I have just visited a builder of feed and transfer axes who supplies a large car-parts manufacturer. That contract is reopened every year, and downtime counts against them. They want wear parts from any bearing dealer, and an encoder and connectors that their own fitters can change without uncovering the winding.

They need an AC servo motor for an 80 mm square flange, 20,000 a year.

- **Rating:** 750 W, 2.39 N m continuous at 3000 rpm, 7.1 N m for acceleration, both directions, smooth at slow feed. No axis hangs, so no brake.
- **Drive:** already chosen. Three phases up to 220 V from a 310 V bus; 3 A continuous, 9 A for a few seconds. It reads a 5 V incremental encoder, 2500 lines with commutation signals.
- **Mounting:** spigot 70 h7, 3 mm high; four 6 mm holes on a 90 mm circle. The M5 screws go in from the motor's side. The machine plate is aluminium, 250 x 250 x 10 mm.
- **Shaft end:** 19 mm (0/-0.018), 35 mm long, 6 mm key, M5 thread in the tip.
- **Shaft loads:** belt pull 390 N at 22.5 mm from the mounting face, thrust 150 N either way. Bearings to last 20,000 hours.
- **Room:** 165 mm behind the mounting face, 80 mm wide, 75 mm above the shaft axis with the connectors capped. Mass at most 3.2 kg.
- **Cables:** two M20 round plugs, four-pole power and fifteen-pole signal, entering from above at the rear.
- **Surroundings:** coolant mist and aluminium dust, IP65, up to 40 °C.

We have the usual motor maker's shop: machining, presses, winding, balancing, painting and test. Outside suppliers cover castings, forgings, extrusions, mouldings, sheet work, rubber, magnets, bearings and electronics.

# The design

**Torque inside an 80 mm square**

The rating fixes the active part first. A 45.5 mm stator bore and a 56 mm stack give a mean shear at the bore of 2.39 / (2π × 0.02275² × 0.056) = 13 kPa, and 39 kPa at 7.1 N m. That suits a magnet rotor without a fan.

I choose eight poles and twelve teeth, each tooth with its own coil. The alternative is coils that span a whole pole. At a radius of 28 mm that span is 22 mm, and such coils must cross one another at both ends of the stack, which costs length and copper. Mine do not cross, and rise 8.2 mm.

Each tooth is 5.5 mm wide and carries 53 turns of 0.6 mm wire. At 0.65 mm over the enamel they fill 53 × 0.33 / 26 = 67% of the room beside the tooth. Four coils in series make a phase, and the three phases meet in a star. I estimate 55 V per 1000 rpm between lines, or √3 × 55 / 104.7 = 0.91 N m per ampere cold. At 3000 rpm that is 165 V, against about 219 V from the bus. More turns would save current but eat that margin.

With warm magnets, 50 turns would need 3.1 A at rated torque, more than the drive's 3 A. With 53 I expect 3.1 × 50 / 53 = 2.92 A. At 2.54 ohms a phase warm, the copper loses 3 × 2.92² × 2.54 = 65 W. The wire runs at 2.92 / 0.283 = 10 A/mm², so heat decides the rating. A plain box 80 mm square and 155 mm long has 0.050 m² of side, and sheds about 30 W at 60 K rise and 10 W/m²K. The machine plate must take the rest, and with it the iron loss at 200 Hz, which is still to be worked out.

Twelve teeth and eight poles cog every 15 degrees. I split the rotor into two 28 mm cores, 7.5 degrees apart, so that their cogging opposes. One sheet serves both: its locating tab lies 3.75 degrees off a pole, and the second core goes on turned over. The magnets are bonded, and a 0.25 mm glass band holds them. The running gap is 0.5 mm.

**A body that sheds heat and lets a key in**

The body could be a die-cast can. Over 97 mm, even one degree of draft changes the wall by 1.7 mm, and my wall is only 1.8 mm under the grooves. An extrusion in 6063 has no draft, and brings the ribs and the ports for the body screws with it. Its corners are relieved to 26 mm from the middle, which leaves 1.6 mm beside an M5 head. The rear end covers the straight line to those screws, so the fitter uses the short arm of a key.

The stator is shrunk in 0.09 mm tight. At 95 °C the aluminium has outgrown it by 72 × 11.4e-6 × 75 = 0.06 mm, and a stator at the loose end of its tolerance then has no grip left. A 3 mm pin in a notch therefore takes the torque: 7.1 / 0.036 = 197 N, or 28 MPa in shear.

Between shield and housing the torque asks 7.1 / 0.0404 = 176 N of friction at the body screws. Four M5 screws at 5 kN each give about 3 kN at a friction of 0.15.

**Belt pull and the two bearings**

The bearings' middles lie 16 and 106 mm behind the mounting face. The front one carries 390 × (90 + 38.5) / 90 = 557 N, the rear one 167 N. A wave washer behind the rear bearing preloads both with about 50 N, so an outward pull puts 200 N of thrust on the front one. A 6204, rated at 12.8 kN, then sees 0.56 × 557 + 1.97 × 200 = 706 N. At 0.18 million turns an hour that gives (12,800 / 706)³ / 0.18, or about 33,000 hours. The slimmer 6004, at about 9.4 kN, stays under 20,000.

The front bearing locates the rotor, so the shaft end keeps its place while the housing grows. Its outer ring is bonded. A light press of 0.02 mm would vanish at 60 K, since the aluminium seat gains 47 × 11.4e-6 × 60 = 0.03 mm on the ring. A retaining ring behind it is the safeguard. The rear bearing, a 6203, slides in its seat. At 40 mm outside it passes the stator bore, so the rotor goes in from the front with that bearing already on.

The shaft is C45. At the circlip groove, 19 mm across, bending is 390 × 31.5 / 673 = 18 MPa, or about 55 MPa with a notch factor of three. C45 bears roughly 250 MPa in reversed bending. The seal land is hardened for the lip.

The seal stands 2 mm behind the mounting face, in a 40 mm recess that leaves room to pull it. Flush with the spigot, its land, 19.95 mm across, would take the last 5 mm of the 19 mm fit and leave only 30 of the 35 mm.

**Timing, wires and water at the rear**

An open encoder disc would be shorter, but a fitter would uncover it among aluminium dust. I buy a closed can with its own bearings, 48 mm across and 26 mm high. Its hub is drawn onto a 9 mm taper, and a thin spring bracket stops the can from turning. Slotted feet trim the timing.

The sockets stand on 15 mm pedestals. Their solder ends reach 8 mm below the flange. Set straight on the cover, they would end about 7 mm above the encoder, with no room to gather fifteen wires. Two latched plugs part the cover from the motor, and slack loops let it draw back 35 mm first. The phase leads end in a header snapped through the rear shield, so the winding stays covered during service.

O-rings seal both shields and both ends of each pedestal. A flat gasket seals the cover, and the screws that clamp these joints stand outside the seals. The gasket is squeezed from 1 to 0.8 mm, where four bare pads meet the shield. The same pads earth the cover. A 20 x 30 x 5 fluororubber seal closes the shaft.

**Making 20,000**

Shields and cover are die-cast in A380 with about 0.5 mm of stock on the fitted faces. They are painted first and machined afterwards, which leaves the fits and earth contacts bare. The rotor sheet, 39.2 mm over its pips, comes out of the 45.5 mm disc that the stator sheet leaves. Interlocks hold each stack together.

The stator drops into the hot housing from behind. The rotor, carried by the front shield, enters from the front. The rear shield follows as the leads click into their header. Then come the encoder, timed with direct current through the winding, then the cover with its wired sockets, and last the caps, key and label.

**Against the note**

- **2.39 N m at 3000 rpm, 750 W, 40 °C:** to be tested on the stated plate, in both directions. 2.39 × 314 = 750 W.
- **3 A continuous:** not shown yet, as 3.1 × 50 / 53 = 2.9 A warm leaves only about 3%. The fit of the 53 turns in the slot is to be tried and the current measured warm, as 2.9 A rests on my estimate. If either fails, the stack must grow into the 10 mm of length still free.
- **7.1 N m at 9 A:** to be tested, cold and warm. Before saturation I expect 9 × 0.91 = 8.2 N m cold and 9 × 2.39 / 2.92 = 7.4 N m warm. With 50 turns a coil the warm motor would give only 9 × 2.39 / 3.1 = 6.9 N m.
- **220 V, 310 V bus:** the back-EMF fits, at 165 of 219 V; the winding's own drop is to be worked out, and full load to be tested.
- **Smooth slow feed:** to be tested.
- **Encoder signals, flange, M20 sockets:** met, with 2500 lines and commutation at 5 V; a spigot of 69.97 to 70.00 mm, 3 mm high, and four 6 mm holes on 90 mm; four and fifteen poles.
- **Shaft end:** met. The 19 mm fit, 18.982 to 19.000 mm, runs the full 35 mm to the mounting face, with the key and thread asked for.
- **390 N, 150 N, 20,000 hours:** met by calculation, at about 33,000 hours; grease life to be tested. An inward push above 50 N overcomes the preload, and the shaft shifts by the bearing play.
- **Room:** met, at 155 mm long, 80 wide and 65.5 above the axis.
- **3.2 kg:** met by estimate. Housing and castings 0.72, stator 0.89, rotor 0.96 and the rest 0.34 make 2.91 kg.
- **IP65:** to be tested.
- **Dealer's wear parts:** met; bearings and seal are standard sizes. The bonded front bearing needs heat to come out.
- **Encoder and connectors changed on site:** met, but the taper has no key, so a new encoder must be timed with a direct-current supply. A new socket's contacts must be threaded through the cover and clicked into their plug.
- **20,000 a year:** the processes suit it.

There is no temperature sensor. The winding relies on the drive's current limit, which cannot see a blocked cooling path. All fifteen signal poles are taken, which leaves none for a thermal switch. So that limit is still to be set, from the heating test on the stated plate. The manual must state it, and ask for such a plate and for clean ribs. A blocked path stays an open hazard until a thermal switch is fitted. Moving the screen to the earthed shell would free one pole for it, and its second wire could share the encoder's 0 V; the buyer must be asked whether the drive can read one.

design.py (build123d, millimetres) builds the pieces and their assembly, and ends with product, the parts list, where each made piece names the folder of its shop programs. Its other words: bodies: what moves as one, the first standing still; joins: how the copies of a body hold; joints: a tree, each at 0 in the pose drawn; cables: drawn only; order: each copy with the way it comes from, and how far; show: about six seconds of the product at work; in_place: wound, tied or threaded where it sits; yearly: how many are made in a year; spec: the ratings, loads, sizes and flows of such a product; drives: what moves each axis; tolerances: datums, sizes and fits that matter, by piece. Part 1 of 2:

FILE: design.py
"""AC servo motor, 80 mm frame: 750 W, 2.39 N m, 3000 rpm, 220 V, with a 2500-line encoder."""

from math import acos, cos, degrees, radians, sin, sqrt, tan

from build123d import *


# Pieces are drawn with z along the shaft and y up. Stations (Z_...) count from the mounting face toward the shaft's tip.

# Mounting face: 80 mm servo flange, 70 h7 spigot, four holes on PCD 90
FLANGE, FLANGE_T, FLANGE_R = 80, 10, 6
SPIGOT_D, SPIGOT_H = 69.98, 3
MOUNT_PCD, MOUNT_D = 90, 6
LENGTH = 155

# Shaft end: 19 mm, with a DIN 6885 key
SHAFT_D, SHAFT_OUT, TIP_CHAMFER = 18.99, 35, 0.8
KEY_W, KEY_L, KEYWAY_W, KEYWAY_L, KEYWAY_DEPTH = 6, 22, 5.98, 25, 3.5
KEY_ANGLE = -102
END_THREAD, END_THREAD_L, END_DRILL_L = 5, 10, 14  # depths

# Machining stock, draft and fits
STOCK = 0.5
DRAFT_OUT, DRAFT_IN, DRAFT_HUB = 1.5, 3, 2
LEAD_IN = 0.5
REGISTER_PLAY, BEARING_GRIP = 0.03, 0.01
BEARING_PLAY = 0.02  # the bond line of the front outer ring, and room for the rear one to slide
CORE_GRIP, BALANCE_GRIP = 0.05, 0.06  # on the ground core seat; a balance ring goes on hot, and keeps 0.035 at 110 C
STATOR_GRIP = 0.09  # 0.03 of it is left with the housing at 95 C; a pin takes the torque at any temperature
PITCH = {2.5: 0.45, 3: 0.5, 4: 0.7, 5: 0.8, 10: 1}
CLEARANCE = {2.5: 2.9, 3: 3.4, 4: 4.5, 5: 5.5}
LOCK_WASHER = {3: (3.2, 0.4), 4: (4.3, 0.5)}  # DIN 6798 A: bore and thickness

# Bands of the fits, under and over the size as drawn
SPIGOT_BAND, SHAFT_BAND, KEYWAY_BAND = (-0.01, 0.02), (-0.008, 0.01), (-0.01, 0.02)  # 70 h7, 19 0/-0.018 and 6 N9
SPIGOT_RUNOUT = 0.02  # to the front bearing's seat
SEAT_BAND, STATOR_BAND, CORE_BAND = "JS7", (-0.035, 0.055), (-0.035, 0.025)  # bored seats, and the stamped faces of both cores

# Body screws, in open notches of both shields
TIE_OUT, TIE_ACROSS, TIE_THREAD, TIE_L, TIE_TAP_L = 34.5, 21, 5, 16, 15
NOTCH_W, TIE_GRIP = 9.6, 4
CORING, CORING_R, CORING_DEPTH = [(37.5, 9), (37.5, 26.5), (25, 28.5)], 1.5, 7  # a pocket in each thick corner
REAR_CORING, REAR_CORING_DEPTH = [(36.5, 9), (36.5, 24.8), (26.5, 24.8)], 5.5  # clear of the gasket's land

# Housing
HOUSING, HOUSING_L, WING, RELIEF_R, WING_R = 78, 97, 26, 4, 1
GROOVES, GROOVE_PITCH, GROOVE_W, GROOVE_ROOT_R, RIB_R = 8, 4.2, 2.2, 37.8, 0.5
FLUTES, FLUTE_R = (18.3, 20.8, 23.3), 0.5
SERRATIONS, SERRATION_R = (31.6, 33.2, 34.8, 36.4), 0.4
STRIP_W, STRIP_DEPTH = 37, 0.5
LABEL_L, LABEL_W, LABEL_T, LABEL_R = 59, 33, 0.2, 2
EXTRUDED_BORE, FRONT_BORE, STATOR_BORE, BORE_FLARE = 70, 71, 72, 0.8

# ISO 2338 pins in the housing: one under the label keys the stator, and one in the rear end clocks the rear shield
PIN_D, PIN_GRIP, PIN_PLAY = 3, 0.01, 0.1
STATOR_PIN_L, Z_STATOR_PIN = 4, -81
DOWEL_L, DOWEL_OUT, DOWEL_HOLE_L, DOWEL_SOCKET_L = 8, 2.5, 6, 3

# Registers of both shields, each with an O-ring
REGISTER_L, REGISTER_WALL, FLARE, FLARE_L = 5, 3, 1.2, 2  # the rear one is flared inside, to stay 2.5 from the end turns
CORD, CORD_GROOVE_W, CORD_GROOVE_DEPTH, CORD_AT = 1.5, 2, 1.2, 2.5

# Front bearing 6204 with its DIN 472 and DIN 471 rings
FRONT_BEARING_BORE, FRONT_BEARING_D, FRONT_BEARING_W, FRONT_RACE_D = 20, 47, 14, 28.6
Z_FRONT_BEARING = -9
BALL = 0.29  # a ball's diameter over the bearing's outside less its bore
RING_T, RING_GROOVE_D, RING_GROOVE_W, RING_BORE = 1.75, 49.5, 1.85, 42
CLIP_T, CLIP_GROOVE_D, CLIP_GROOVE_W, CLIP_D, CLIP_LUG = 1.2, 19, 1.3, 23.4, 4
FRONT_HUB_D, Z_FRONT_HUB, Z_FRONT_FLOOR = 54, -27, -2
LEDGE_D, RACE_RELIEF_D, RACE_RELIEF = 29, 41, 0.5  # the circlip needs 28.4 to pass the ledge, on a sleeve over the seal land
RIBS, RIB_W, RIB_H = 6, 3, 7

# Shaft seal, DIN 3760
SEAL_D, SEAL_W, GARTER_D, GARTER_WIRE = 30, 5, 23, 1
Z_SEAL, SEAL_MOUTH_D = -7, 40  # far enough back to leave the 19 mm fit its whole length
SEAL_GRIP, SEAL_LAND_D = 0.2, 19.95  # the bearing passes the land without scoring it

# Rear shield
REAR_T, REAR_R, COVER_THREAD, COVER_SCREW_L = 9.5, 14, 4, 14
REAR_BEARING_BORE, REAR_BEARING_D, REAR_BEARING_W, REAR_RACE_D = 17, 40, 12, 24.4  # 6203
REAR_HUB_D, REAR_HUB_H, REAR_WEB, REAR_HOLE_D = 45.5, 7, 3.5, 16
WAVE_D, WAVE_BORE, WAVE_T, WAVE_GAP, WAVE_SINK, WAVES = 39.5, 33, 0.4, 1.5, 0.3, 3
PILOT_D, PILOT_BORE, PILOT_H = 64, 60, 3
BOSS_R, BOSS_D, BOSS_THREAD, BOSS_TAP_L, BOSS_DRILL_L, BOSS_SCREW_L = 24, 7, 3, 6.5, 8, 6
EARTH_R, EARTH_ANGLE, EARTH_PAD_D, EARTH_PAD_H, LUG_T, LUG_L = 28, 208, 7, 2, 0.6, 9  # on the winding's side

# Flat gasket of the cover. Four bare pads round the screws stop the cover on the shield, metal to metal
GASKET_T, GASKET_GAP, GASKET_BORE, STOP_D, STOP_PLAY = 1, 0.8, 65, 8.5, 0.7

# Rear cover
COVER_W, COVER_H, COVER_R, COVER_FLANGE_T, COVER_DRAFT = 79.5, 78, 13, 5.5, 1
COVER_ARM_W, COVER_ARM_H, COVER_RELIEF_R, COVER_CORNER_R, COVER_EDGE_R = 53, 47, 6, 2, 1
COVER_WALL, COVER_ROOF, PARTITION_R, WIRE_HOLE_D, WIRE_HOLE_X = 2.3, 5, 8.2, 10, 10.2
CORE_PINS = [(34, 18.5, 6.4), (-34, -18.5, 6.4), (20.4, -33, 7.6), (-21, 31.8, 6.2)]  # x, y and diameter
SEAT_TAP_L, SEAT_DRILL_L, WIRE_HOLE_L = 5.2, 6, 12
SEAT_RIBS, SEAT_RIB_H, SEAT_RIB_FROM = [(0, 11), (22.2, 5)], 7.3, 11.5  # x and width of each
COVER_KEY_W, COVER_KEY_PLAY = 4, 1  # a rib in a gap of the pilot ring clocks the cover
BUSH_BORE, BUSH_L, BUSH_LIP_D, BUSH_LIP_T, BUSH_GRIP = 8.5, 6, 11.6, 0.8, 0.4

# Pedestals, sockets and caps
SEAT_Y, SEAT_L, Z_SOCKET, SOCKET_PITCH = 38, 27, -141, 25.2
PEDESTAL, PEDESTAL_H, PEDESTAL_R = 25, 15, 3
PEDESTAL_BORE, PEDESTAL_HOLE, PEDESTAL_SPIGOT, SPIGOT_PLAY, SPIGOT_ROOM = 17, 3, 1.5, 0.1, 0.3
SOCKET_CORD, SOCKET_CORD_D, SOCKET_CORD_DEPTH = 1.2, 22.1, 0.9  # an O-ring in a recess at each end of a pedestal
SOCKET_T, SOCKET_HOLES, SOCKET_THREAD, SOCKET_SCREW_L = 2.5, 19, 2.5, 22  # the screws' length
SHELL_D, SHELL_H = 20, 11
INSERT_D, INSERT_H, SHELL_TAIL_D, SHELL_TAIL, PIN_REACH = 17, 3, 19, 4, 8
POWER_PIN_D, POWER_PIN_R, SIGNAL_PIN_D, SIGNAL_RINGS = 2, 4, 1, ((5, 2.6), (10, 5.4))
CAP_D, CAP_H, CAP_LIP_D, CAP_LIP_T, CAP_TAB, CAP_TAB_R, CAP_RIM, CAP_DISH = 22.5, 6, 23.5, 1.5, 14.5, 4, 1, 0.4
TETHER_W, TETHER_T, TETHER_REACH, TETHER_ANGLE = 4, 0.8, 14.5, 135
CAP_GRIP, INSERT_GRIP = 0.6, 0.04

# Stator: 12 teeth, needle-wound
SHEET, SHEETS, Z_STACK = 0.5, 112, -36.5
TEETH, STATOR_ID, TOOTH_W, SLOT_FROM, SLOT_TO, SLOT_MOUTH, SLOT_R = 12, 45.5, 5.5, 23.8, 32.8, 2.4, 0.8
LOCK_D, LOCK_H, STATOR_LOCKS, STATOR_LOCK_R = 1.5, 0.25, 6, 33.5
PEGS, PEG_D, PEG_L = 3, 2, 2
NEEDLE_LANE = 2  # free between two coils, for a needle 1.5 wide
LINER_T, LINER_OUT, LINER_LIP, LINER_PLAY = 0.25, 2.5, 2.25, 0.2  # 2.75 of creepage from wire to core at the slot's ends
WEDGE_T, WEDGE_WEB, WEDGE_PLAY = 0.6, 1, 0.1  # its flange laps the liner's lips, for 2.6 of creepage at the slot's mouth
INSULATOR_D, INSULATOR_T, INSULATOR_WALL, INSULATOR_H = 69.5, 1.5, 1.5, 9
SADDLE_H, SADDLE_R, SADDLE_WALL, CHEEK_W, CHEEK_T, CHEEK_H = 3.7, 0.9, 1.3, 9, 1, 6.5

# Rotor: 8 poles in two staggered rows
POLES, STAGGER, CORE_D, CORE_BORE, PIP_W, PIP_H = 8, 7.5, 38, 22, 2.1, 0.6
TAB_W, TAB_H, TAB_PLAY, TAB_ROOM = 4, 1, 0.05, 0.2
ROTOR_LOCKS, ROTOR_LOCK_R = 4, 15
MAGNET_L, MAGNET_T, MAGNET_EDGE, MAGNET_ARC, BOND, BAND_T = 27.4, 3, 2.5, 38, 0.03, 0.25
BALANCE_D, BALANCE_T, BALANCE_HOLES, BALANCE_HOLE_D, BALANCE_HOLE_R = 42, 3, 8, 4, 16
COLLAR_D, SHOULDER_D, NECK_D, Z_SEAL_LAND = 26, 21, 14, -1
TAPER_D, TAPER_L, TAPER, TAPER_THREAD, TAPER_TAP_L, TAPER_DRILL_L = 9, 12, 0.1, 4, 8.5, 11

# Encoder and its spring bracket
ENCODER_D, ENCODER_H, ENCODER_NOTCH_W, ENCODER_NOTCH_AT = 48, 26, 9, 19.5
HUB_D, HUB_OUT, HUB_WEB, HUB_DRAW, HUB_SCREW_L, JACK_THREAD, JACK_TAP_L = 14, 2, 4.5, 1, 12, 10, 6
ENCODER_PAD_D, ENCODER_PAD_H = 6, 0.8
ENCODER_THREAD, ENCODER_SCREW_R, ENCODER_SCREW_L, ENCODER_TAP_L = 2.5, 13, 5, 6
BRACKET_T, BRACKET_H, BRACKET_BEND_R, BRACKET_D, BRACKET_BORE = 0.3, 5, 1.2, 34, 18
LEG_AT, LEG_W, FOOT_TO, FOOT_R, FOOT_SLOT = 18, 14, 28, 3, 5

# Two keyed and latched plugs stand beside the encoder, and part the cover from the motor
PLUG_R, PLUG_WALL, PLUG_PLAY, NOSE_L, PLUG_L, PLUG_KEY = 27.2, 0.8, 0.1, 5.5, 5, 1
PHASE_ANGLE, PHASE_NOSE, PHASE_WAYS, PHASE_PITCH, PHASE_KEY_AT = 270, (12, 3.6), (4, 1), 3, 3
SIGNAL_ANGLE, SIGNAL_NOSE, SIGNAL_WAYS, SIGNAL_PITCH, SIGNAL_KEY_AT = 230, (10.8, 3.2), (8, 2), 1.25, -3
LATCH_W, LATCH_T, BARB, BARB_L, BARB_AT = 3, 0.7, 0.5, 1.5, 2.5
HEADER_L, HEADER_LIP, HEADER_LIP_T, EAR_GAP, EAR_ROOT = 14, 0.9, 2, 0.7, 3
CONTACT_D, CONTACT_PIN_D, CONTACT_SINK, CONTACT_REACH = 1.6, 0.6, 2, 4  # the power contacts' crimps lie sunk in their cavities
OUTLET_FROM, OUTLET_TO = 1.5, 8.5

# Wires
LEAD_D, LINK_D, SIGNAL_D, LINK_RADII, LINK_RISE, LEAD_RISE = 1.4, 1, 0.8, (26, 28, 30), 9.5, 11.5
LOOP_R = 28
LOOPS = {-1: [(42, Z_SOCKET), (-8, -132), (-52, -143)], 1: [(42, Z_SOCKET), (-12, -147)]}  # angle and station, on the power and the signal side
BUNDLE = {-1: 0.3, 1: 0.4}  # a bundle's spread over that of its pins, on the power and the signal side


def polar(radius, angle):
    return radius * cos(radians(angle)), radius * sin(radians(angle))


def lean(length, angle):
    return length * tan(radians(angle))


def tap_drill(thread):
    return thread - PITCH[thread]


AXIS_H = FLANGE / 2
STACK = SHEETS * SHEET
Z_REAR = -FLANGE_T - HOUSING_L
Z_COVER = Z_REAR - REAR_T - GASKET_GAP
Z_STACK_END = Z_STACK - STACK
Z_COLLAR = Z_FRONT_BEARING - FRONT_BEARING_W
Z_REAR_BEARING = Z_REAR + REAR_HUB_H
Z_ENCODER = Z_REAR - REAR_T - BRACKET_H
Z_TAPER = Z_ENCODER + HUB_OUT
Z_TAIL = Z_TAPER - TAPER_L
COVER_L = LENGTH + Z_COVER
REAR_FLOOR = REAR_BEARING_W - REAR_HUB_H + WAVE_GAP
SOCKET_Y = SEAT_Y + PEDESTAL_H
RECESS_Y = SEAT_Y - PEDESTAL_SPIGOT - SPIGOT_ROOM
STRIP_Y = HOUSING / 2 - STRIP_DEPTH
STATOR_D = STATOR_BORE + STATOR_GRIP
TOOTH_STEP = 360 / TEETH
HALF_STEP = radians(TOOTH_STEP / 2)
MOUNTS = [polar(MOUNT_PCD / 2, 45 + 90 * k) for k in range(4)]
TIES = [(-TIE_OUT, TIE_ACROSS), (-TIE_ACROSS, -TIE_OUT), (TIE_OUT, -TIE_ACROSS), (TIE_ACROSS, TIE_OUT)]
DOWEL_AT = (-TIE_ACROSS, TIE_OUT)
SOCKETS = (-SOCKET_PITCH / 2, SOCKET_PITCH / 2)
SOCKET_SCREWS = [(x * SOCKET_HOLES / 2, y * SOCKET_HOLES / 2) for x, y in ((-1, 1), (-1, -1), (1, -1), (1, 1))]
POWER_PINS = [polar(POWER_PIN_R, angle) for angle in (90, 0, -90, 180)]
SIGNAL_PINS = [polar(radius, 360 * k / count) for count, radius in SIGNAL_RINGS for k in range(count)]
BALANCE_AT = [polar(BALANCE_HOLE_R, 360 * k / BALANCE_HOLES) for k in range(BALANCE_HOLES)]
STATOR_LOCK_AT = [polar(STATOR_LOCK_R, TOOTH_STEP + 360 * k / STATOR_LOCKS) for k in range(STATOR_LOCKS)]
ROTOR_LOCK_AT = [polar(ROTOR_LOCK_R, 360 * k / ROTOR_LOCKS) for k in range(ROTOR_LOCKS)]
PEG_AT = [polar(STATOR_LOCK_R, 360 * k / PEGS) for k in range(PEGS)]

# Rear shield, cover and encoder are drawn from their front faces backward, so their x runs the other way.
REAR_TIES = [(-x, y) for x, y in TIES]
FEET = [(BOSS_R, 0), (-BOSS_R, 0)]
EARTH_AT = polar(EARTH_R, EARTH_ANGLE)
REAR_DOWEL_AT = (-DOWEL_AT[0], DOWEL_AT[1])
EARTH_PAD = REAR_T - REAR_WEB - EARTH_PAD_H
HEADER_W = PHASE_NOSE[0] + 2 * (PLUG_WALL + EAR_GAP + LATCH_T)
ENCODER_SCREWS = [(0, ENCODER_SCREW_R), (0, -ENCODER_SCREW_R)]
SEAT_Z = Z_COVER - Z_SOCKET
WIRE_HOLES = [(-WIRE_HOLE_X, SEAT_Z), (WIRE_HOLE_X, SEAT_Z)]
SEAT_SCREWS = [(x + u, SEAT_Z + v) for x in SOCKETS for u, v in SOCKET_SCREWS]

UP = (Align.CENTER, Align.CENTER, Align.MIN)
DOWN = (Align.CENTER, Align.CENTER, Align.MAX)


# ---------------------------------------------------------------- shared sketches


def turned(*points):
    """Half section of a round feature, from (diameter, z) corners."""
    with BuildSketch(Plane.XZ) as half:
        with BuildLine():
            Polyline([(d / 2, z) for d, z in points], close=True)
        make_face()
    return half.sketch


def tapped_hole(thread, tap_depth, drill_depth):
    """A blind tapped hole below z = 0, with the point of its drill."""
    core = tap_drill(thread)
    with BuildPart() as hole:
        revolve(turned((0, 0), (thread, 0), (thread, -tap_depth), (core, -tap_depth), (core, -drill_depth),
                       (0, -drill_depth - lean(core / 2, 20))), Axis.Z)
    return hole.part


def notch_cutter(x, y, depth):
    """The drafted notch of one body screw, open to the nearest side, above z = 0."""
    with BuildPart() as notch:
        with BuildSketch():
            outward = (2 * x, y) if abs(x) > abs(y) else (x, 2 * y)
            SlotCenterPoint(outward, (x, y), NOTCH_W + 2 * lean(depth, DRAFT_IN))
        extrude(amount=depth, taper=DRAFT_IN)
        mirror(about=Plane.XY.offset(depth / 2), mode=Mode.REPLACE)
    return notch.part


def coring_cutter(corners, depth):
    with BuildPart() as pocket:
        with BuildSketch() as mouth:
            Polygon(*corners, align=None)
            fillet(mouth.vertices(), CORING_R)
        extrude(amount=depth)
        draft(pocket.faces().filter_by(Plane.XY, reverse=True), Plane.XY, DRAFT_IN)
    return pocket.part


def plain_hole(d, depth):
    """A blind hole below z = 0, with the point of its drill."""
    with BuildPart() as hole:
        revolve(turned((0, 0), (d, 0), (d, -depth), (0, -depth - lean(d / 2, 20))), Axis.Z)
    return hole.part


def beside_encoder(angle, z):
    """A plug's place in the rear shield's or the encoder's coordinates: x along the circle, y outward."""
    return Location((*polar(PLUG_R, angle), z), (0, 0, angle - 90))


def socket_recess(depth):
    """The (diameter, z) corners of the recess below z = 0 for a socket's tail or a pedestal's spigot, with its O-ring."""
    bore = SHELL_TAIL_D + SPIGOT_PLAY
    return [(SOCKET_CORD_D, 0), (SOCKET_CORD_D, -SOCKET_CORD_DEPTH), (bore, -SOCKET_CORD_DEPTH), (bore, -depth)]


def register_outline(bore, face):
    """A shield's register below the given face, from its root to its lead-in, with the O-ring's groove."""
    d, root = bore - REGISTER_PLAY, bore - 2 * CORD_GROOVE_DEPTH
    near, far, end = face - CORD_AT + CORD_GROOVE_W / 2, face - CORD_AT - CORD_GROOVE_W / 2, face - REGISTER_L
    return [(d, face), (d, near), (root, near), (root, far), (d, far), (d, end + LEAD_IN), (d - 2 * LEAD_IN, end)]


def cross_outline(width, height, arm_w, arm_h, relief_r, corner_r):
    """A rectangle with its four corners relieved."""
    with BuildSketch() as cross:
        Rectangle(width, arm_h)
        Rectangle(arm_w, height)
        corners = cross.vertices().sort_by_distance((0, 0, 0))
        fillet(corners[:4], relief_r)
        fillet([v for v in cross.vertices() if any((v - c).center().length < 1e-6 for c in corners[4:])], corner_r)
    return cross.sketch


# ---------------------------------------------------------------- frame


def front_casting():
    """The front shield as it leaves the die; z = 0 is the finished mounting face."""
    parting, end = -FLANGE_T - STOCK, -FLANGE_T - REGISTER_L
    rim, seat = FRONT_BORE - 2 * REGISTER_WALL, Z_FRONT_BEARING - STOCK
    ledge, mouth = Z_SEAL + STOCK, Z_SEAL + SEAL_W + STOCK
    with BuildPart() as casting:
        with BuildSketch(Plane.XY.offset(parting)):
            RectangleRounded(FLANGE, FLANGE, FLANGE_R)
        extrude(amount=FLANGE_T + 2 * STOCK, taper=DRAFT_OUT)
        revolve(turned((0, SPIGOT_H), (SPIGOT_D + 2 * STOCK, SPIGOT_H), (SPIGOT_D + 3 * STOCK, STOCK),
                       (FRONT_BORE + 3 * STOCK, parting), (FRONT_BORE + 2 * STOCK, end), (0, end)), Axis.Z)
        # Room round the bearing hub, with its ribs
        revolve(turned((0, end), (rim, end), (rim - 2 * lean(Z_FRONT_FLOOR - end, DRAFT_HUB), Z_FRONT_FLOOR), (0, Z_FRONT_FLOOR)),
                Axis.Z, mode=Mode.SUBTRACT)
        revolve(turned((0, Z_FRONT_FLOOR), (FRONT_HUB_D + 2 * lean(Z_FRONT_FLOOR - Z_FRONT_HUB, DRAFT_HUB), Z_FRONT_FLOOR),
                       (FRONT_HUB_D, Z_FRONT_HUB), (0, Z_FRONT_HUB)), Axis.Z)
        fillet(casting.edges().filter_by_position(Axis.Z, Z_FRONT_FLOOR - 0.1, Z_FRONT_FLOOR + 0.1), 1)
        with BuildSketch(Plane.XY.offset(Z_FRONT_FLOOR).reverse()):
            with PolarLocations((FRONT_HUB_D + rim) / 4, RIBS):
                Rectangle((rim - FRONT_HUB_D) / 2 + 2, RIB_W)
        extrude(amount=RIB_H, taper=DRAFT_IN)
        # Cored seats of seal and bearing, and cored mounting holes
        revolve(turned((0, SPIGOT_H), (SEAL_MOUTH_D - STOCK, SPIGOT_H), (SEAL_MOUTH_D - 2 * STOCK, mouth), (SEAL_D - STOCK, mouth),
                       (SEAL_D - 2 * STOCK, ledge), (LEDGE_D - 2 * STOCK, ledge),
                       (LEDGE_D - STOCK, seat), (FRONT_BEARING_D - 4 * STOCK, seat), (FRONT_BEARING_D - STOCK, Z_FRONT_HUB),
                       (0, Z_FRONT_HUB)), Axis.Z, mode=Mode.SUBTRACT)
        with Locations(*[(x, y, parting) for x, y in MOUNTS]):
            Cone(MOUNT_D / 2 - 1.7 * STOCK, MOUNT_D / 2 - STOCK / 2, FLANGE_T + 2 * STOCK, align=UP, mode=Mode.SUBTRACT)
        for x, y in TIES:
            with Locations((0, 0, TIE_GRIP - FLANGE_T)):
                add(notch_cutter(x, y, FLANGE_T - TIE_GRIP + SPIGOT_H), mode=Mode.SUBTRACT)
        with Locations((0, 0, parting)), PolarLocations(0, 4):
            add(coring_cutter(CORING, CORING_DEPTH), mode=Mode.SUBTRACT)
    return casting.part


SPIGOT_OUTLINE = [(SPIGOT_D - 2 * LEAD_IN, SPIGOT_H), (SPIGOT_D, SPIGOT_H - LEAD_IN), (SPIGOT_D, 0)]
SEAL_SEAT = [(SEAL_MOUTH_D, SPIGOT_H), (SEAL_MOUTH_D, Z_SEAL + SEAL_W), (SEAL_D + LEAD_IN, Z_SEAL + SEAL_W),
             (SEAL_D, Z_SEAL + SEAL_W - LEAD_IN), (SEAL_D, Z_SEAL), (LEDGE_D, Z_SEAL)]
FRONT_SEAT_D, REAR_SEAT_D = FRONT_BEARING_D + BEARING_PLAY, REAR_BEARING_D + BEARING_PLAY
FRONT_SEAT = [(FRONT_SEAT_D + 2 * LEAD_IN, Z_FRONT_HUB), (FRONT_SEAT_D, Z_FRONT_HUB + LEAD_IN),
              (FRONT_SEAT_D, Z_FRONT_BEARING), (RACE_RELIEF_D, Z_FRONT_BEARING),
              (RACE_RELIEF_D, Z_FRONT_BEARING + RACE_RELIEF), (LEDGE_D, Z_FRONT_BEARING + RACE_RELIEF)]


def make_front_shield():
    beyond = 2 * FLANGE
    with BuildPart() as shield:
        add(front_casting())
        revolve(turned(*SPIGOT_OUTLINE, (beyond, 0), (beyond, SPIGOT_H)), Axis.Z, mode=Mode.SUBTRACT)
        revolve(turned((beyond, -FLANGE_T), *register_outline(FRONT_BORE, -FLANGE_T), (beyond, -FLANGE_T - REGISTER_L)),
                Axis.Z, mode=Mode.SUBTRACT)
        revolve(turned((0, SPIGOT_H), *SEAL_SEAT, *FRONT_SEAT[::-1], (0, Z_FRONT_HUB)), Axis.Z, mode=Mode.SUBTRACT)
        with Locations((0, 0, Z_COLLAR)):
            Cylinder(RING_GROOVE_D / 2, RING_GROOVE_W, align=DOWN, mode=Mode.SUBTRACT)
        with Locations(*MOUNTS):
            Hole(MOUNT_D / 2)
        with Locations(*TIES):
            Hole(CLEARANCE[TIE_THREAD] / 2)
    return shield.part


def housing_section():
    half = HOUSING / 2
    with BuildSketch() as section:
        add(cross_outline(HOUSING, HOUSING, 2 * WING, 2 * WING, RELIEF_R, WING_R))
        ribbed = PolarLocations(0, 3, start_angle=180, angular_range=180, endpoint=True)
        for k in range(GROOVES):
            across = (k - (GROOVES - 1) / 2) * GROOVE_PITCH
            depth = half - sqrt(GROOVE_ROOT_R**2 - (abs(across) - GROOVE_W / 2) ** 2)
            with ribbed, Locations((half, across)):
                RectangleRounded(2 * depth, GROOVE_W, RIB_R, mode=Mode.SUBTRACT)
        fillet([v for v in section.vertices() if abs(max(abs(v.X), abs(v.Y)) - half) < 1e-6 and min(abs(v.X), abs(v.Y)) < FLUTES[0]], RIB_R)
        with Locations((0, half)):
            RectangleRounded(STRIP_W, 2 * STRIP_DEPTH, STRIP_DEPTH - 0.1, mode=Mode.SUBTRACT)
        with ribbed, Locations(*[(half, side * FLUTES[0]) for side in (1, -1)]):
            Circle(FLUTE_R, mode=Mode.SUBTRACT)
        with PolarLocations(0, 4):
            with Locations(*[(half, side * at) for at in FLUTES[1:] for side in (1, -1)]):
                Circle(FLUTE_R, mode=Mode.SUBTRACT)
            with Locations(*[(at, side * WING) for at in SERRATIONS for side in (1, -1)]):
                Circle(SERRATION_R, mode=Mode.SUBTRACT)
        Circle(EXTRUDED_BORE / 2, mode=Mode.SUBTRACT)
        with Locations(*TIES):
            Circle(tap_drill(TIE_THREAD) / 2, mode=Mode.SUBTRACT)
    return section.sketch


HOUSING_BORE = [(STATOR_BORE + BORE_FLARE, 0), (STATOR_BORE, 2 * LEAD_IN), (STATOR_BORE, Z_STACK - Z_REAR), (FRONT_BORE, Z_STACK - Z_REAR),
                (FRONT_BORE, HOUSING_L - 2 * LEAD_IN), (FRONT_BORE + BORE_FLARE, HOUSING_L)]


def make_housing():
    """z = 0 is the rear end."""
    with BuildPart() as housing:
        extrude(housing_section(), HOUSING_L)
        revolve(turned((0, 0), *HOUSING_BORE, (0, HOUSING_L)), Axis.Z, mode=Mode.SUBTRACT)
        with Locations(*[(x, y, z) for x, y in TIES for z in (0, HOUSING_L - TIE_TAP_L)]):
            Cylinder(TIE_THREAD / 2, TIE_TAP_L, align=UP, mode=Mode.SUBTRACT)
        # Reamed holes of the dowel and the stator's pin
        with Locations(Location((*DOWEL_AT, 0), (180, 0, 0))):
            add(plain_hole(PIN_D - PIN_GRIP, DOWEL_HOLE_L), mode=Mode.SUBTRACT)
            add(plain_hole(PIN_D - 0.2, DOWEL_HOLE_L + 1), mode=Mode.SUBTRACT)
        with Locations(Location((0, STRIP_Y, Z_STATOR_PIN - Z_REAR), (-90, 0, 0))):
            Cylinder((PIN_D - PIN_GRIP) / 2, STATOR_PIN_L, align=DOWN, mode=Mode.SUBTRACT)
    return housing.part


def rear_casting():
    """The rear shield as it leaves the die; z = 0 is the finished face on the housing."""
    rim, floor, top = STATOR_BORE - 2 * REGISTER_WALL, REAR_T - REAR_WEB, REAR_T + PILOT_H
    with BuildPart() as casting:
        with BuildSketch(Plane.XY.offset(-STOCK)):
            RectangleRounded(FLANGE, FLANGE, REAR_R)
        extrude(amount=REAR_T + 2 * STOCK, taper=DRAFT_OUT)
        for x, y in REAR_TIES:
            with Locations((0, 0, TIE_GRIP)):
                add(notch_cutter(x, y, REAR_T - TIE_GRIP + STOCK), mode=Mode.SUBTRACT)
        with Locations(Location((0, 0, REAR_T + STOCK), (0, 180, 0))), PolarLocations(0, 4):
            add(coring_cutter(REAR_CORING, REAR_CORING_DEPTH), mode=Mode.SUBTRACT)
        with Locations(*[(x, y, -STOCK) for x, y in MOUNTS]):
            Cone(tap_drill(COVER_THREAD) / 2 - 0.8 * STOCK, tap_drill(COVER_THREAD) / 2 - 0.2 * STOCK, REAR_T + 2 * STOCK, align=UP, mode=Mode.SUBTRACT)
        # Register, pilot ring, bearing hub and bosses
        revolve(turned((0, top), (PILOT_D + STOCK, top), (PILOT_D + 2 * STOCK, REAR_T), (0, REAR_T)), Axis.Z)
        revolve(turned((0, top), (PILOT_BORE, top), (PILOT_BORE - 2 * lean(PILOT_H, DRAFT_IN), REAR_T), (0, REAR_T)), Axis.Z, mode=Mode.SUBTRACT)
        revolve(turned((0, -STOCK), (STATOR_BORE + 3 * STOCK, -STOCK), (STATOR_BORE + 2 * STOCK, -REGISTER_L), (0, -REGISTER_L)), Axis.Z)
        revolve(turned((0, -REGISTER_L), (rim + 2 * FLARE, -REGISTER_L), (rim, FLARE_L - REGISTER_L),
                       (rim - 2 * lean(floor + REGISTER_L - FLARE_L, DRAFT_HUB), floor), (0, floor)), Axis.Z, mode=Mode.SUBTRACT)
        revolve(turned((0, floor), (REAR_HUB_D + 2 * lean(floor + REAR_HUB_H, DRAFT_HUB), floor), (REAR_HUB_D, LEAD_IN - REAR_HUB_H),
                       (REAR_HUB_D - 2 * LEAD_IN, -REAR_HUB_H), (0, -REAR_HUB_H)), Axis.Z)
        fillet(casting.faces().filter_by(Plane.XY).filter_by_position(Axis.Z, floor - 0.1, floor + 0.1).edges(), 1)
        with Locations(*[(x, y, floor) for x, y in FEET]):
            Cone(BOSS_D / 2, BOSS_D / 2 + lean(floor + 1, DRAFT_IN), floor + 1, align=DOWN)
        with Locations((*EARTH_AT, floor)):
            Cone(EARTH_PAD_D / 2, EARTH_PAD_D / 2 + lean(EARTH_PAD_H + STOCK, DRAFT_IN), EARTH_PAD_H + STOCK, align=DOWN)
        # The window of the phase header, and gaps in the pilot ring for the header and for the cover's key
        with BuildSketch(beside_encoder(PHASE_ANGLE, REAR_T)):
            Rectangle(HEADER_W + 2 * PLUG_PLAY, PHASE_NOSE[1] + 2 * (PLUG_WALL + PLUG_PLAY))
        extrude(amount=-REAR_WEB, taper=-DRAFT_IN, mode=Mode.SUBTRACT)
        with BuildSketch(Plane.XY.offset(REAR_T)):
            for angle, width in ((PHASE_ANGLE, HEADER_W + 4), (90, COVER_KEY_W + COVER_KEY_PLAY)):
                with Locations(beside_encoder(angle, 0)):
                    Rectangle(width, PILOT_D + 4 * STOCK - 2 * PLUG_R)
        extrude(amount=PILOT_H, taper=-DRAFT_IN, mode=Mode.SUBTRACT)
        revolve(turned((0, -REAR_HUB_H), (REAR_BEARING_D - STOCK, -REAR_HUB_H), (REAR_BEARING_D - 3.5 * STOCK, REAR_FLOOR - STOCK),
                       (REAR_HOLE_D - STOCK, REAR_FLOOR - STOCK), (REAR_HOLE_D - 2 * STOCK, REAR_T), (0, REAR_T)), Axis.Z, mode=Mode.SUBTRACT)
    return casting.part


PILOT_OUTLINE = [(PILOT_D - 2 * LEAD_IN, REAR_T + PILOT_H), (PILOT_D, REAR_T + PILOT_H - LEAD_IN), (PILOT_D, REAR_T)]
REAR_SEAT = [(REAR_SEAT_D + 2 * LEAD_IN, -REAR_HUB_H), (REAR_SEAT_D, LEAD_IN - REAR_HUB_H), (REAR_SEAT_D, REAR_FLOOR),
             (REAR_HOLE_D, REAR_FLOOR), (REAR_HOLE_D, REAR_T)]


def make_rear_shield():
    beyond = 2 * FLANGE
    with BuildPart() as shield:
        add(rear_casting())
        revolve(turned((beyond, 0), *register_outline(STATOR_BORE, 0), (beyond, -REGISTER_L)), Axis.Z, mode=Mode.SUBTRACT)
        revolve(turned(*PILOT_OUTLINE, (beyond, REAR_T), (beyond, REAR_T + PILOT_H)), Axis.Z, mode=Mode.SUBTRACT)
        revolve(turned((0, -REAR_HUB_H), *REAR_SEAT, (0, REAR_T)), Axis.Z, mode=Mode.SUBTRACT)
        with Locations(*REAR_TIES):
            Hole(CLEARANCE[TIE_THREAD] / 2)
        with Locations(*MOUNTS):
            Hole(COVER_THREAD / 2)
        # Bare earth pad, tapped bosses and the dowel's hole
        with Locations((*EARTH_AT, EARTH_PAD)):
            Cylinder(EARTH_PAD_D / 2 + STOCK, STOCK, align=DOWN, mode=Mode.SUBTRACT)
            Hole(BOSS_THREAD / 2)
        with Locations(*[(x, y, REAR_T) for x, y in FEET]):
            add(tapped_hole(BOSS_THREAD, BOSS_TAP_L, BOSS_DRILL_L), mode=Mode.SUBTRACT)
        with Locations(Location((*REAR_DOWEL_AT, 0), (180, 0, 0))):
            add(plain_hole(PIN_D + PIN_PLAY, DOWEL_SOCKET_L), mode=Mode.SUBTRACT)
    return shield.part


def cover_flange_outline():
    with BuildSketch() as outline:
        RectangleRounded(COVER_W, COVER_H, COVER_R)
    return outline.sketch


def cover_room():
    """The mouth of the cover. Four partitions wall off the screw notches and centre it on the pilot ring."""
    wall = 2 * COVER_WALL
    with BuildSketch() as room:
        add(cross_outline(COVER_W - wall, COVER_H - wall, COVER_ARM_W - wall, COVER_ARM_H - wall, COVER_RELIEF_R + COVER_WALL, COVER_CORNER_R))
        with Locations((0, COVER_H / 2)):
            Rectangle(COVER_W, 2 * COVER_ROOF, mode=Mode.SUBTRACT)
        with Locations(*REAR_TIES):
            Circle(PARTITION_R, mode=Mode.SUBTRACT)
        on_partition = [v for v in room.vertices() if any(abs((Vector(v) - Vector(tie)).length - PARTITION_R) < 1e-4 for tie in REAR_TIES)]
        under_roof = room.vertices().group_by(Axis.Y)[-1].sort_by(Axis.X)[-1]
        fillet([*on_partition, under_roof], COVER_CORNER_R)
    return room.sketch


def cover_casting():
    """The cover as it leaves the die; z = 0 is the finished face on the gasket."""
    mouth, depth = Plane.XY.offset(-STOCK), COVER_L + STOCK - COVER_WALL
    with BuildPart() as casting:
        with BuildSketch(mouth):
            add(cross_outline(COVER_W, COVER_H, COVER_ARM_W, COVER_ARM_H, COVER_RELIEF_R, COVER_CORNER_R))
        extrude(amount=COVER_L + STOCK)
        draft(casting.faces().filter_by(Plane.XY, reverse=True), mouth, COVER_DRAFT)
        fillet(casting.edges().group_by(Axis.Z)[-1], COVER_EDGE_R)
        with BuildPart() as flange:
            with BuildSketch(mouth):
                add(cover_flange_outline())
            extrude(amount=COVER_FLANGE_T + STOCK, taper=COVER_DRAFT)
            fillet(flange.edges().group_by(Axis.Z)[-1], COVER_EDGE_R)
        with BuildSketch(mouth):
            add(cover_room())
        extrude(amount=depth, taper=DRAFT_OUT, mode=Mode.SUBTRACT)
        fillet(casting.faces().filter_by(Plane.XY).sort_by(Axis.Z)[-2].edges(), 0.8)
        # The sockets' screws end in these ribs, or in a partition's walled-off pocket, so no hole passes the seals by
        with BuildSketch(Plane.XY.offset(SEAT_RIB_FROM)):
            for x, width in SEAT_RIBS:
                with Locations((x, SEAT_Y - SEAT_RIB_H)):
                    RectangleRounded(width, SEAT_RIB_H - 2, 1, align=(Align.CENTER, Align.MIN))
        extrude(amount=COVER_L - SEAT_RIB_FROM - COVER_WALL / 2, taper=-COVER_DRAFT)
        with BuildSketch(mouth):
            with Locations((0, SEAT_Y - SEAT_RIB_H + 0.5)):
                RectangleRounded(COVER_KEY_W, SEAT_RIB_H - 2.5, 1, align=(Align.CENTER, Align.MIN))
        extrude(amount=SEAT_RIB_FROM + STOCK, taper=-DRAFT_OUT)
        with Locations(*[(x, y, -STOCK) for x, y in MOUNTS]):
            Cone(STOP_D / 2 + 0.2, STOP_D / 2 + 0.3, GASKET_GAP, align=DOWN)
        for x, y, d in CORE_PINS:
            with Locations((x, y, -STOCK)):
                Cone(d / 2, d / 2 - lean(depth, DRAFT_OUT), depth, align=UP, mode=Mode.SUBTRACT)
    return casting.part


def pedestal_seat_cutter():
    with BuildPart() as recess:
        revolve(turned((0, 0), *socket_recess(SEAT_Y - RECESS_Y), (0, RECESS_Y - SEAT_Y)), Axis.Z)
    return recess.part


def make_rear_cover():
    seat = Plane(origin=(0, SEAT_Y, 0), x_dir=(-1, 0, 0), z_dir=(0, 1, 0))
    with BuildPart() as cover:
        add(cover_casting())
        split(bisect_by=Plane.XY)
        with Locations(*MOUNTS):
            Cylinder(STOP_D / 2, GASKET_GAP, align=DOWN)
        with Locations((0, SEAT_Y, COVER_L)):
            Box(COVER_W, COVER_ROOF, SEAT_L, align=(Align.CENTER, Align.MIN, Align.MAX), mode=Mode.SUBTRACT)
        with Locations(*MOUNTS):
            Hole(CLEARANCE[COVER_THREAD] / 2)
        with Locations(seat):
            with Locations(*[(x, SEAT_Z) for x in SOCKETS]):
                add(pedestal_seat_cutter(), mode=Mode.SUBTRACT)
            with Locations(*WIRE_HOLES):
                Cylinder(WIRE_HOLE_D / 2, WIRE_HOLE_L, align=DOWN, mode=Mode.SUBTRACT)
            with Locations(*SEAT_SCREWS):
                add(tapped_hole(SOCKET_THREAD, SEAT_TAP_L, SEAT_DRILL_L), mode=Mode.SUBTRACT)
    return cover.part


def cover_gasket_outline():
    with BuildSketch() as outline:
        add(cover_flange_outline())
        Circle(GASKET_BORE / 2, mode=Mode.SUBTRACT)
        for x, y in MOUNTS:
            SlotCenterPoint((2 * x, 2 * y), (x, y), STOP_D + STOP_PLAY, mode=Mode.SUBTRACT)
    return outline.sketch


def make_cover_gasket():
    with BuildPart() as gasket:
        extrude(cover_gasket_outline(), GASKET_T)
    return gasket.part


def make_label():
    with BuildPart() as label:
        with BuildSketch():
            RectangleRounded(LABEL_W, LABEL_L, LABEL_R)
        extrude(amount=LABEL_T)
    return label.part


# ---------------------------------------------------------------- stator


def off_tooth(along, across):
    """A point of the slot on the +x axis, measured along and across the tooth on its -y side."""
    point = Vector(along, across).rotate(Axis.Z, -TOOTH_STEP / 2)
    return point.X, point.Y


def both_sides(*half):
    return [*half, *[(x, -y) for x, y in half[::-1]]]


def slot_corners(inset=0):
    """The winding room of the slot on the +x axis, round from one tooth's tip to the next one's."""
    side = TOOTH_W / 2 + inset
    return both_sides(off_tooth(SLOT_FROM + inset, side), off_tooth((SLOT_TO - inset - side * sin(HALF_STEP)) / cos(HALF_STEP), side))


def slot_outline():
    with BuildSketch() as slot:
        Polygon(*slot_corners(), (SLOT_FROM / cos(HALF_STEP), 0), align=None)
        fillet([v for v in slot.vertices() if abs(v.Y) > SLOT_MOUTH], SLOT_R)
        with Locations((SLOT_FROM, 0)):
            Rectangle(2 * SLOT_MOUTH, SLOT_MOUTH)
    return slot.sketch


def pin_notch(play):
    """The notch behind the tooth on the -x axis, which slides over the housing's pin."""
    with BuildSketch() as notch:
        with Locations((STATOR_PIN_L + PIN_PLAY - STRIP_Y, 0)):
            RectangleRounded(STATOR_PIN_L, PIN_D + play, 0.3, align=(Align.MAX, Align.CENTER))
    return notch.sketch


def stator_outline():
    with BuildSketch() as sheet:
        Circle(STATOR_D / 2)
        Circle(STATOR_ID / 2, mode=Mode.SUBTRACT)
        with PolarLocations(0, TEETH, start_angle=TOOTH_STEP / 2):
            add(slot_outline(), mode=Mode.SUBTRACT)
        with Locations(*PEG_AT):
            Circle(PEG_D / 2, mode=Mode.SUBTRACT)
        add(pin_notch(PIN_PLAY), mode=Mode.SUBTRACT)
    return sheet.sketch


def lamination(outline, locks, last):
    """One sheet with half-sheared interlocks; the last of a stack is pierced there instead."""
    with BuildPart() as sheet:
        extrude(outline, SHEET)
        with Locations(*locks):
            if last:
                Hole(LOCK_D / 2)
            else:
                Cylinder(LOCK_D / 2, SHEET + LOCK_H, align=UP)
                Cylinder(LOCK_D / 2, LOCK_H, align=UP, mode=Mode.SUBTRACT)
    return sheet.part


def make_stator_lamination():
    return lamination(stator_outline(), STATOR_LOCK_AT, last=False)


def make_stator_end_lamination():
    return lamination(stator_outline(), STATOR_LOCK_AT, last=True)


LINER_STOP = LINER_OUT + LINER_PLAY
COIL_FROM = SLOT_FROM + LINER_T + WEDGE_T
COIL_CREST = (SLOT_TO - LINER_T) * cos(HALF_STEP) + NEEDLE_LANE / 2 * sin(HALF_STEP)
COIL_TO = COIL_CREST + 0.45


def insulator_tooth():
    """The saddle on the tooth on the +x axis. Its rounded cap overhangs the liners' ends and so holds them; a cheek keeps the wire out of the bore."""
    with BuildPart() as tooth:
        with Locations((COIL_FROM, 0, 0)):
            Box((INSULATOR_D - INSULATOR_WALL) / 2 - COIL_FROM, TOOTH_W, LINER_STOP, align=(Align.MIN, Align.CENTER, Align.MIN))
        with BuildSketch(Plane.YZ.offset(COIL_FROM)) as cap:
            with Locations((0, LINER_STOP)):
                Rectangle(TOOTH_W + 2 * LINER_T, SADDLE_H - LINER_STOP, align=(Align.CENTER, Align.MIN))
            fillet(cap.vertices().group_by(Axis.Y)[-1], SADDLE_R)
        extrude(amount=COIL_TO - COIL_FROM)
        with BuildSketch(Plane.XY.offset(INSULATOR_T)):
            with Locations((SLOT_FROM - CHEEK_T, 0)):
                Rectangle(CHEEK_T, CHEEK_W, align=(Align.MIN, Align.CENTER))
                Rectangle(COIL_FROM - SLOT_FROM + CHEEK_T, TOOTH_W, align=(Align.MIN, Align.CENTER))
        extrude(amount=CHEEK_H - INSULATOR_T, taper=0.6)
    return tooth.part


def saddle_coring():
    with BuildPart() as pockets:
        with BuildSketch():
            with PolarLocations((COIL_FROM + COIL_TO) / 2, TEETH):
                RectangleRounded(COIL_TO - COIL_FROM - SADDLE_WALL, TOOTH_W - 2 * SADDLE_WALL, 0.5)
        extrude(amount=SADDLE_H - SADDLE_WALL, taper=1)
    return pockets.part


def make_end_insulator():
    """z = 0 lies on the stack."""
    with BuildPart() as insulator:
        with BuildSketch():
            Circle(INSULATOR_D / 2)
            Circle(SLOT_FROM - CHEEK_T, mode=Mode.SUBTRACT)
            with PolarLocations(0, TEETH, start_angle=TOOTH_STEP / 2):
                add(slot_outline(), mode=Mode.SUBTRACT)
        extrude(amount=INSULATOR_T)
        inner = INSULATOR_D - 2 * INSULATOR_WALL
        taper = 2 * lean(INSULATOR_H - INSULATOR_T, 1)
        revolve(turned((inner, INSULATOR_T), (INSULATOR_D, INSULATOR_T), (INSULATOR_D - taper, INSULATOR_H), (inner + taper, INSULATOR_H)), Axis.Z)
        with PolarLocations(0, TEETH):
            add(insulator_tooth())
        add(saddle_coring(), mode=Mode.SUBTRACT)
        extrude(pin_notch(5 * PIN_PLAY), INSULATOR_H, taper=-1, mode=Mode.SUBTRACT)
        with Locations(*PEG_AT):
            Cone(PEG_D / 2 - 0.2, PEG_D / 2 - 0.1, PEG_L, align=DOWN)
    return insulator.part


def liner_corners(inset):
    """The liner's path at some depth from the slot's wall. Its lips end on the teeth's tips, and leave the mouth open for the needle."""
    lip, other_lip = both_sides(off_tooth(SLOT_FROM + inset, TOOTH_W / 2 + LINER_LIP))
    return [lip, *slot_corners(inset), other_lip]


def make_slot_liner():
    with BuildPart() as liner:
        with BuildSketch():
            with BuildLine():
                FilletPolyline(liner_corners(0), radius=SLOT_R)
                FilletPolyline(liner_corners(LINER_T), radius=SLOT_R - LINER_T)
                for end in (0, -1):
                    Line(liner_corners(0)[end], liner_corners(LINER_T)[end])
            make_face()
        extrude(amount=STACK / 2 + LINER_OUT, both=True)
    return liner.part


def wedge_section():
    """A tee, pushed in after winding: its flange shuts the slot's mouth, and its web parts the two phases in the needle's lane."""
    under, edge, web = SLOT_FROM + LINER_T, TOOTH_W / 2 + LINER_T + WEDGE_PLAY, WEDGE_WEB / 2
    root = ((COIL_FROM - web * sin(HALF_STEP)) / cos(HALF_STEP), -web)
    with BuildSketch() as section:
        Polygon((under / cos(HALF_STEP), 0), *both_sides(off_tooth(under, edge), off_tooth(COIL_FROM, edge), root, (SLOT_TO - LINER_T, -web)), align=None)
        fillet(section.vertices().group_by(Axis.X)[0], SLOT_R - LINER_T - WEDGE_PLAY)
        fillet(section.vertices().filter_by_position(Axis.Y, -web - 0.01, web + 0.01).filter_by_position(Axis.X, root[0] - 0.01, SLOT_TO), 0.3)
    return section.sketch


def make_slot_wedge():
    """It reaches on between the end turns."""
    with BuildPart() as wedge:
        extrude(wedge_section(), STACK / 2 + CHEEK_H, both=True)
    return wedge.part


def coil_build(radius):
    """How thick the winding lies on a tooth at that distance from the axis: up to the needle's lane, or to the slot's floor."""
    lane = radius * tan(HALF_STEP) - NEEDLE_LANE / 2 / cos(HALF_STEP)
    floor = (SLOT_TO - LINER_T - radius * cos(HALF_STEP)) / sin(HALF_STEP)
    return min(lane, floor) - TOOTH_W / 2 - LINER_T


def make_coil():
    """53 turns round the tooth on the +x axis, drawn as one body"""
    window_w, window_l = TOOTH_W + 2 * LINER_T, STACK + 2 * SADDLE_H
    with BuildPart() as coil:
        for radius in (COIL_FROM, COIL_CREST, COIL_TO):
            with BuildSketch(Plane.YZ.offset(radius)):
                build = coil_build(radius)
                RectangleRounded(window_w + 2 * build, window_l + 2 * build, SADDLE_R + build)
        loft(ruled=True)
        with BuildSketch(Plane.YZ.offset(COIL_FROM)):
            RectangleRounded(window_w, window_l, SADDLE_R)
        extrude(amount=COIL_TO - COIL_FROM, mode=Mode.SUBTRACT)
    return coil.part


# ---------------------------------------------------------------- rotor

FRONT_JOURNAL = FRONT_BEARING_BORE + BEARING_GRIP
REAR_JOURNAL = REAR_BEARING_BORE + BEARING_GRIP
CORE_SEAT = CORE_BORE + CORE_GRIP
BALANCE_BORE = CORE_SEAT - BALANCE_GRIP
Z_CORE_SEAT, Z_CORE_SEAT_END = Z_STACK + BALANCE_T, Z_STACK_END - BALANCE_T - 2 * LEAD_IN
Z_NECK, Z_NECK_END = Z_REAR_BEARING - REAR_BEARING_W - LEAD_IN, Z_TAPER + 2
TAIL_D = TAPER_D - TAPER * TAPER_L
SHAFT_FRONT = [(SHAFT_D - 2 * TIP_CHAMFER, SHAFT_OUT), (SHAFT_D, SHAFT_OUT - TIP_CHAMFER), (SHAFT_D, Z_SEAL_LAND + 1), (SEAL_LAND_D, Z_SEAL_LAND),
               (SEAL_LAND_D, Z_FRONT_BEARING + 1), (FRONT_JOURNAL, Z_FRONT_BEARING), (FRONT_JOURNAL, Z_COLLAR), (COLLAR_D, Z_COLLAR)]
SHAFT_REAR = [(TAIL_D, Z_TAIL), (TAPER_D, Z_TAPER), (TAPER_D, Z_NECK_END), (NECK_D, Z_NECK_END), (NECK_D, Z_NECK),
              (REAR_JOURNAL - 2 * LEAD_IN, Z_NECK), (REAR_JOURNAL, Z_NECK + LEAD_IN), (REAR_JOURNAL, Z_REAR_BEARING),
              (SHOULDER_D, Z_REAR_BEARING), (SHOULDER_D, Z_CORE_SEAT_END), (CORE_SEAT, Z_CORE_SEAT_END + 2 * LEAD_IN),
              (CORE_SEAT, Z_CORE_SEAT), (COLLAR_D, Z_CORE_SEAT)]
KEY_FLOOR = SHAFT_D / 2 - KEYWAY_DEPTH
TAB_FLOOR, TAB_GROOVE_W = CORE_BORE / 2 - TAB_H - TAB_ROOM, TAB_W + TAB_PLAY

def key_outline(width, length):
    """Round at the keyway's closed end and square at the other, seen along +x."""
    with BuildSketch(Plane.YZ.offset(KEY_FLOOR)) as outline:
        with Locations((0, SHAFT_OUT - KEYWAY_L + KEY_W / 2)):
            Circle(width / 2)
            Rectangle(width, length - KEY_W / 2, align=(Align.CENTER, Align.MIN))
    return outline.sketch


def make_shaft():
    """Its seal land is hardened, and a groove in line with the keyway clocks the cores"""
    with BuildPart() as shaft:
        revolve(turned((0, SHAFT_OUT), *SHAFT_FRONT, *SHAFT_REAR[::-1], (0, Z_TAIL)), Axis.Z)
        revolve(turned((CLIP_GROOVE_D, Z_FRONT_BEARING), (COLLAR_D, Z_FRONT_BEARING), (COLLAR_D, Z_FRONT_BEARING + CLIP_GROOVE_W),
                       (CLIP_GROOVE_D, Z_FRONT_BEARING + CLIP_GROOVE_W)), Axis.Z, mode=Mode.SUBTRACT)
        extrude(key_outline(KEYWAY_W, KEYWAY_L), KEY_W, dir=(1, 0, 0), mode=Mode.SUBTRACT)
        with BuildSketch(Plane.YZ.offset(TAB_FLOOR)):
            with Locations((0, (Z_STACK + Z_REAR_BEARING) / 2)):
                SlotCenterToCenter(Z_STACK - Z_REAR_BEARING, TAB_GROOVE_W, rotation=90)
        extrude(amount=TAB_W, mode=Mode.SUBTRACT)
        with Locations((0, 0, SHAFT_OUT)):
            add(tapped_hole(END_THREAD, END_THREAD_L, END_DRILL_L), mode=Mode.SUBTRACT)
        with Locations(Location((0, 0, Z_TAIL), (180, 0, 0))):
            add(tapped_hole(TAPER_THREAD, TAPER_TAP_L, TAPER_DRILL_L), mode=Mode.SUBTRACT)
    return shaft.part


def make_key():
    with BuildPart() as key:
        extrude(key_outline(KEY_W, KEY_L), KEY_W, dir=(1, 0, 0))
        chamfer(key.edges().group_by(Axis.X)[-1], 0.3)
    return key.part


def rotor_outline():
    """A round sheet with a pip between each two magnets. The tab in its bore lies half the stagger off a pole, so the second core goes on turned over."""
    with BuildSketch() as sheet:
        Circle(CORE_D / 2)
        with PolarLocations(CORE_D / 2, POLES, start_angle=180 / POLES - STAGGER / 2):
            Rectangle(2 * PIP_H, PIP_W)
        Circle(CORE_BORE / 2, mode=Mode.SUBTRACT)
        with Locations((CORE_BORE / 2, 0)):
            RectangleRounded(2 * TAB_H, TAB_W, 0.3)
    return sheet.sketch


def make_rotor_lamination():
    return lamination(rotor_outline(), ROTOR_LOCK_AT, last=False)


def make_rotor_end_lamination():
    return lamination(rotor_outline(), ROTOR_LOCK_AT, last=True)


def make_magnet():
    """A tile on the +x side of the core, thinner at its edges, and shorter than the shortest core."""
    inner, half = CORE_D / 2 + BOND, MAGNET_ARC / 2
    with BuildPart() as magnet:
        with BuildSketch():
            with BuildLine():
                back = ThreePointArc(polar(inner, -half), (inner, 0), polar(inner, half))
                crown = ThreePointArc(polar(inner + MAGNET_EDGE, -half), (CORE_D / 2 + MAGNET_T, 0), polar(inner + MAGNET_EDGE, half))
                Line(back @ 0, crown @ 0)
                Line(back @ 1, crown @ 1)
            make_face()
        extrude(amount=MAGNET_L / 2, both=True)
    return magnet.part


def plain_ring(outside, bore, height):
    with BuildPart() as ring:
        Cylinder(outside / 2, height, align=UP)
        Hole(bore / 2)
    return ring.part


def make_rotor_band():
    """Wound tight over the magnets, drawn as a true tube"""
    return plain_ring(CORE_D + 2 * (MAGNET_T + BAND_T), CORE_D + 2 * MAGNET_T, STACK)


def make_balance_ring():
    """Its holes take the balancing putty."""
    with BuildPart() as ring:
        Cylinder(BALANCE_D / 2, BALANCE_T, align=UP)
        Hole(BALANCE_BORE / 2)
        chamfer(ring.edges().group_by(Axis.Z)[-1].sort_by(SortBy.RADIUS)[0], LEAD_IN)
        with Locations(*BALANCE_AT):
            Hole(BALANCE_HOLE_D / 2)
    return ring.part


# ---------------------------------------------------------------- bearings, rings and seals


def inner_ring(bore, outside, width, race):
    with BuildPart() as ring:
        add(plain_ring(race, bore, width))
        with Locations((0, 0, width / 2)):
            Torus((bore + outside) / 4, BALL * (outside - bore) / 2 + 0.02, mode=Mode.SUBTRACT)
    return ring.part


def outer_ring(bore, outside, width, race):
    """One body with both seals and the row of balls"""
    lip, shoulder, inset = race + 0.6, bore + outside - race, 0.8
    with BuildPart() as ring:
        revolve(turned((lip, 0), (outside - 0.6, 0), (outside, 0.3), (outside, width - 0.3), (outside - 0.6, width), (lip, width),
                       (lip, width - inset), (shoulder, width - inset), (shoulder, inset), (lip, inset)), Axis.Z)
        with Locations((0, 0, width / 2)):
            Torus((bore + outside) / 4, BALL * (outside - bore) / 2)
    return ring.part


def make_front_bearing_inner():
    return inner_ring(FRONT_BEARING_BORE, FRONT_BEARING_D, FRONT_BEARING_W, FRONT_RACE_D)


def make_front_bearing_outer():
    return outer_ring(FRONT_BEARING_BORE, FRONT_BEARING_D, FRONT_BEARING_W, FRONT_RACE_D)


def make_rear_bearing_inner():
    return inner_ring(REAR_BEARING_BORE, REAR_BEARING_D, REAR_BEARING_W, REAR_RACE_D)


def make_rear_bearing_outer():
    return outer_ring(REAR_BEARING_BORE, REAR_BEARING_D, REAR_BEARING_W, REAR_RACE_D)


def snap_ring(outside, bore, thickness, eye_r, eye_d, gap):
    with BuildPart() as ring:
        with BuildSketch():
            Circle(outside / 2)
            Circle(bore / 2, mode=Mode.SUBTRACT)
            with Locations(*[(sqrt(eye_r**2 - y**2), y) for y in ((gap + eye_d) / 2 + 0.2, -(gap + eye_d) / 2 - 0.2)]):
                Circle(eye_d / 2)
                Circle(eye_d / 4, mode=Mode.SUBTRACT)
            Rectangle(outside, gap, align=(Align.MIN, Align.CENTER), mode=Mode.SUBTRACT)
        extrude(amount=thickness)
    return ring.part


def make_retaining_ring():
    return snap_ring(RING_GROOVE_D, RING_BORE, RING_T, eye_r=RING_BORE / 2, eye_d=5, gap=9)


def make_circlip():
    return snap_ring(CLIP_D, CLIP_GROOVE_D, CLIP_T, eye_r=(CLIP_GROOVE_D + CLIP_LUG) / 2, eye_d=CLIP_LUG - 0.02, gap=2)


def make_wave_washer():
    """3 high when free, it presses with 50 N in its gap. Drawn only a little higher than the gap"""
    swing = (WAVE_GAP + WAVE_SINK - WAVE_T) / 2
    with BuildPart() as washer:
        with BuildLine(mode=Mode.PRIVATE):
            rims = [Spline([(*polar(d / 2, a), swing * (1 + cos(radians(WAVES * a)))) for a in range(0, 360, 15)], periodic=True) for d in (WAVE_BORE, WAVE_D)]
        add(Solid.extrude(Face.make_surface_from_curves(*[rim.edge() for rim in rims]), (0, 0, WAVE_T)))
    return washer.part


def make_shaft_seal():
    """Its open side, with the garter spring, faces out."""
    lip, back, rim = SEAL_LAND_D, GARTER_D - GARTER_WIRE, SEAL_D + SEAL_GRIP
    with BuildPart() as seal:
        revolve(turned((lip + 1, 0), (rim, 0), (rim, SEAL_W - 0.3), (SEAL_D - 0.6, SEAL_W), (SEAL_D - 3, SEAL_W), (SEAL_D - 3, 1.5),
                       (back, 1.5), (back, SEAL_W - 0.3), (lip + 0.6, SEAL_W - 0.3), (lip - 0.3, SEAL_W - 1.2), (lip + 1, 2)), Axis.Z)
    return seal.part


def make_garter_spring():
    with BuildPart() as spring:
        Torus(GARTER_D / 2, GARTER_WIRE / 2)
    return spring.part


def o_ring_bore(bore):
    return bore - 2.5
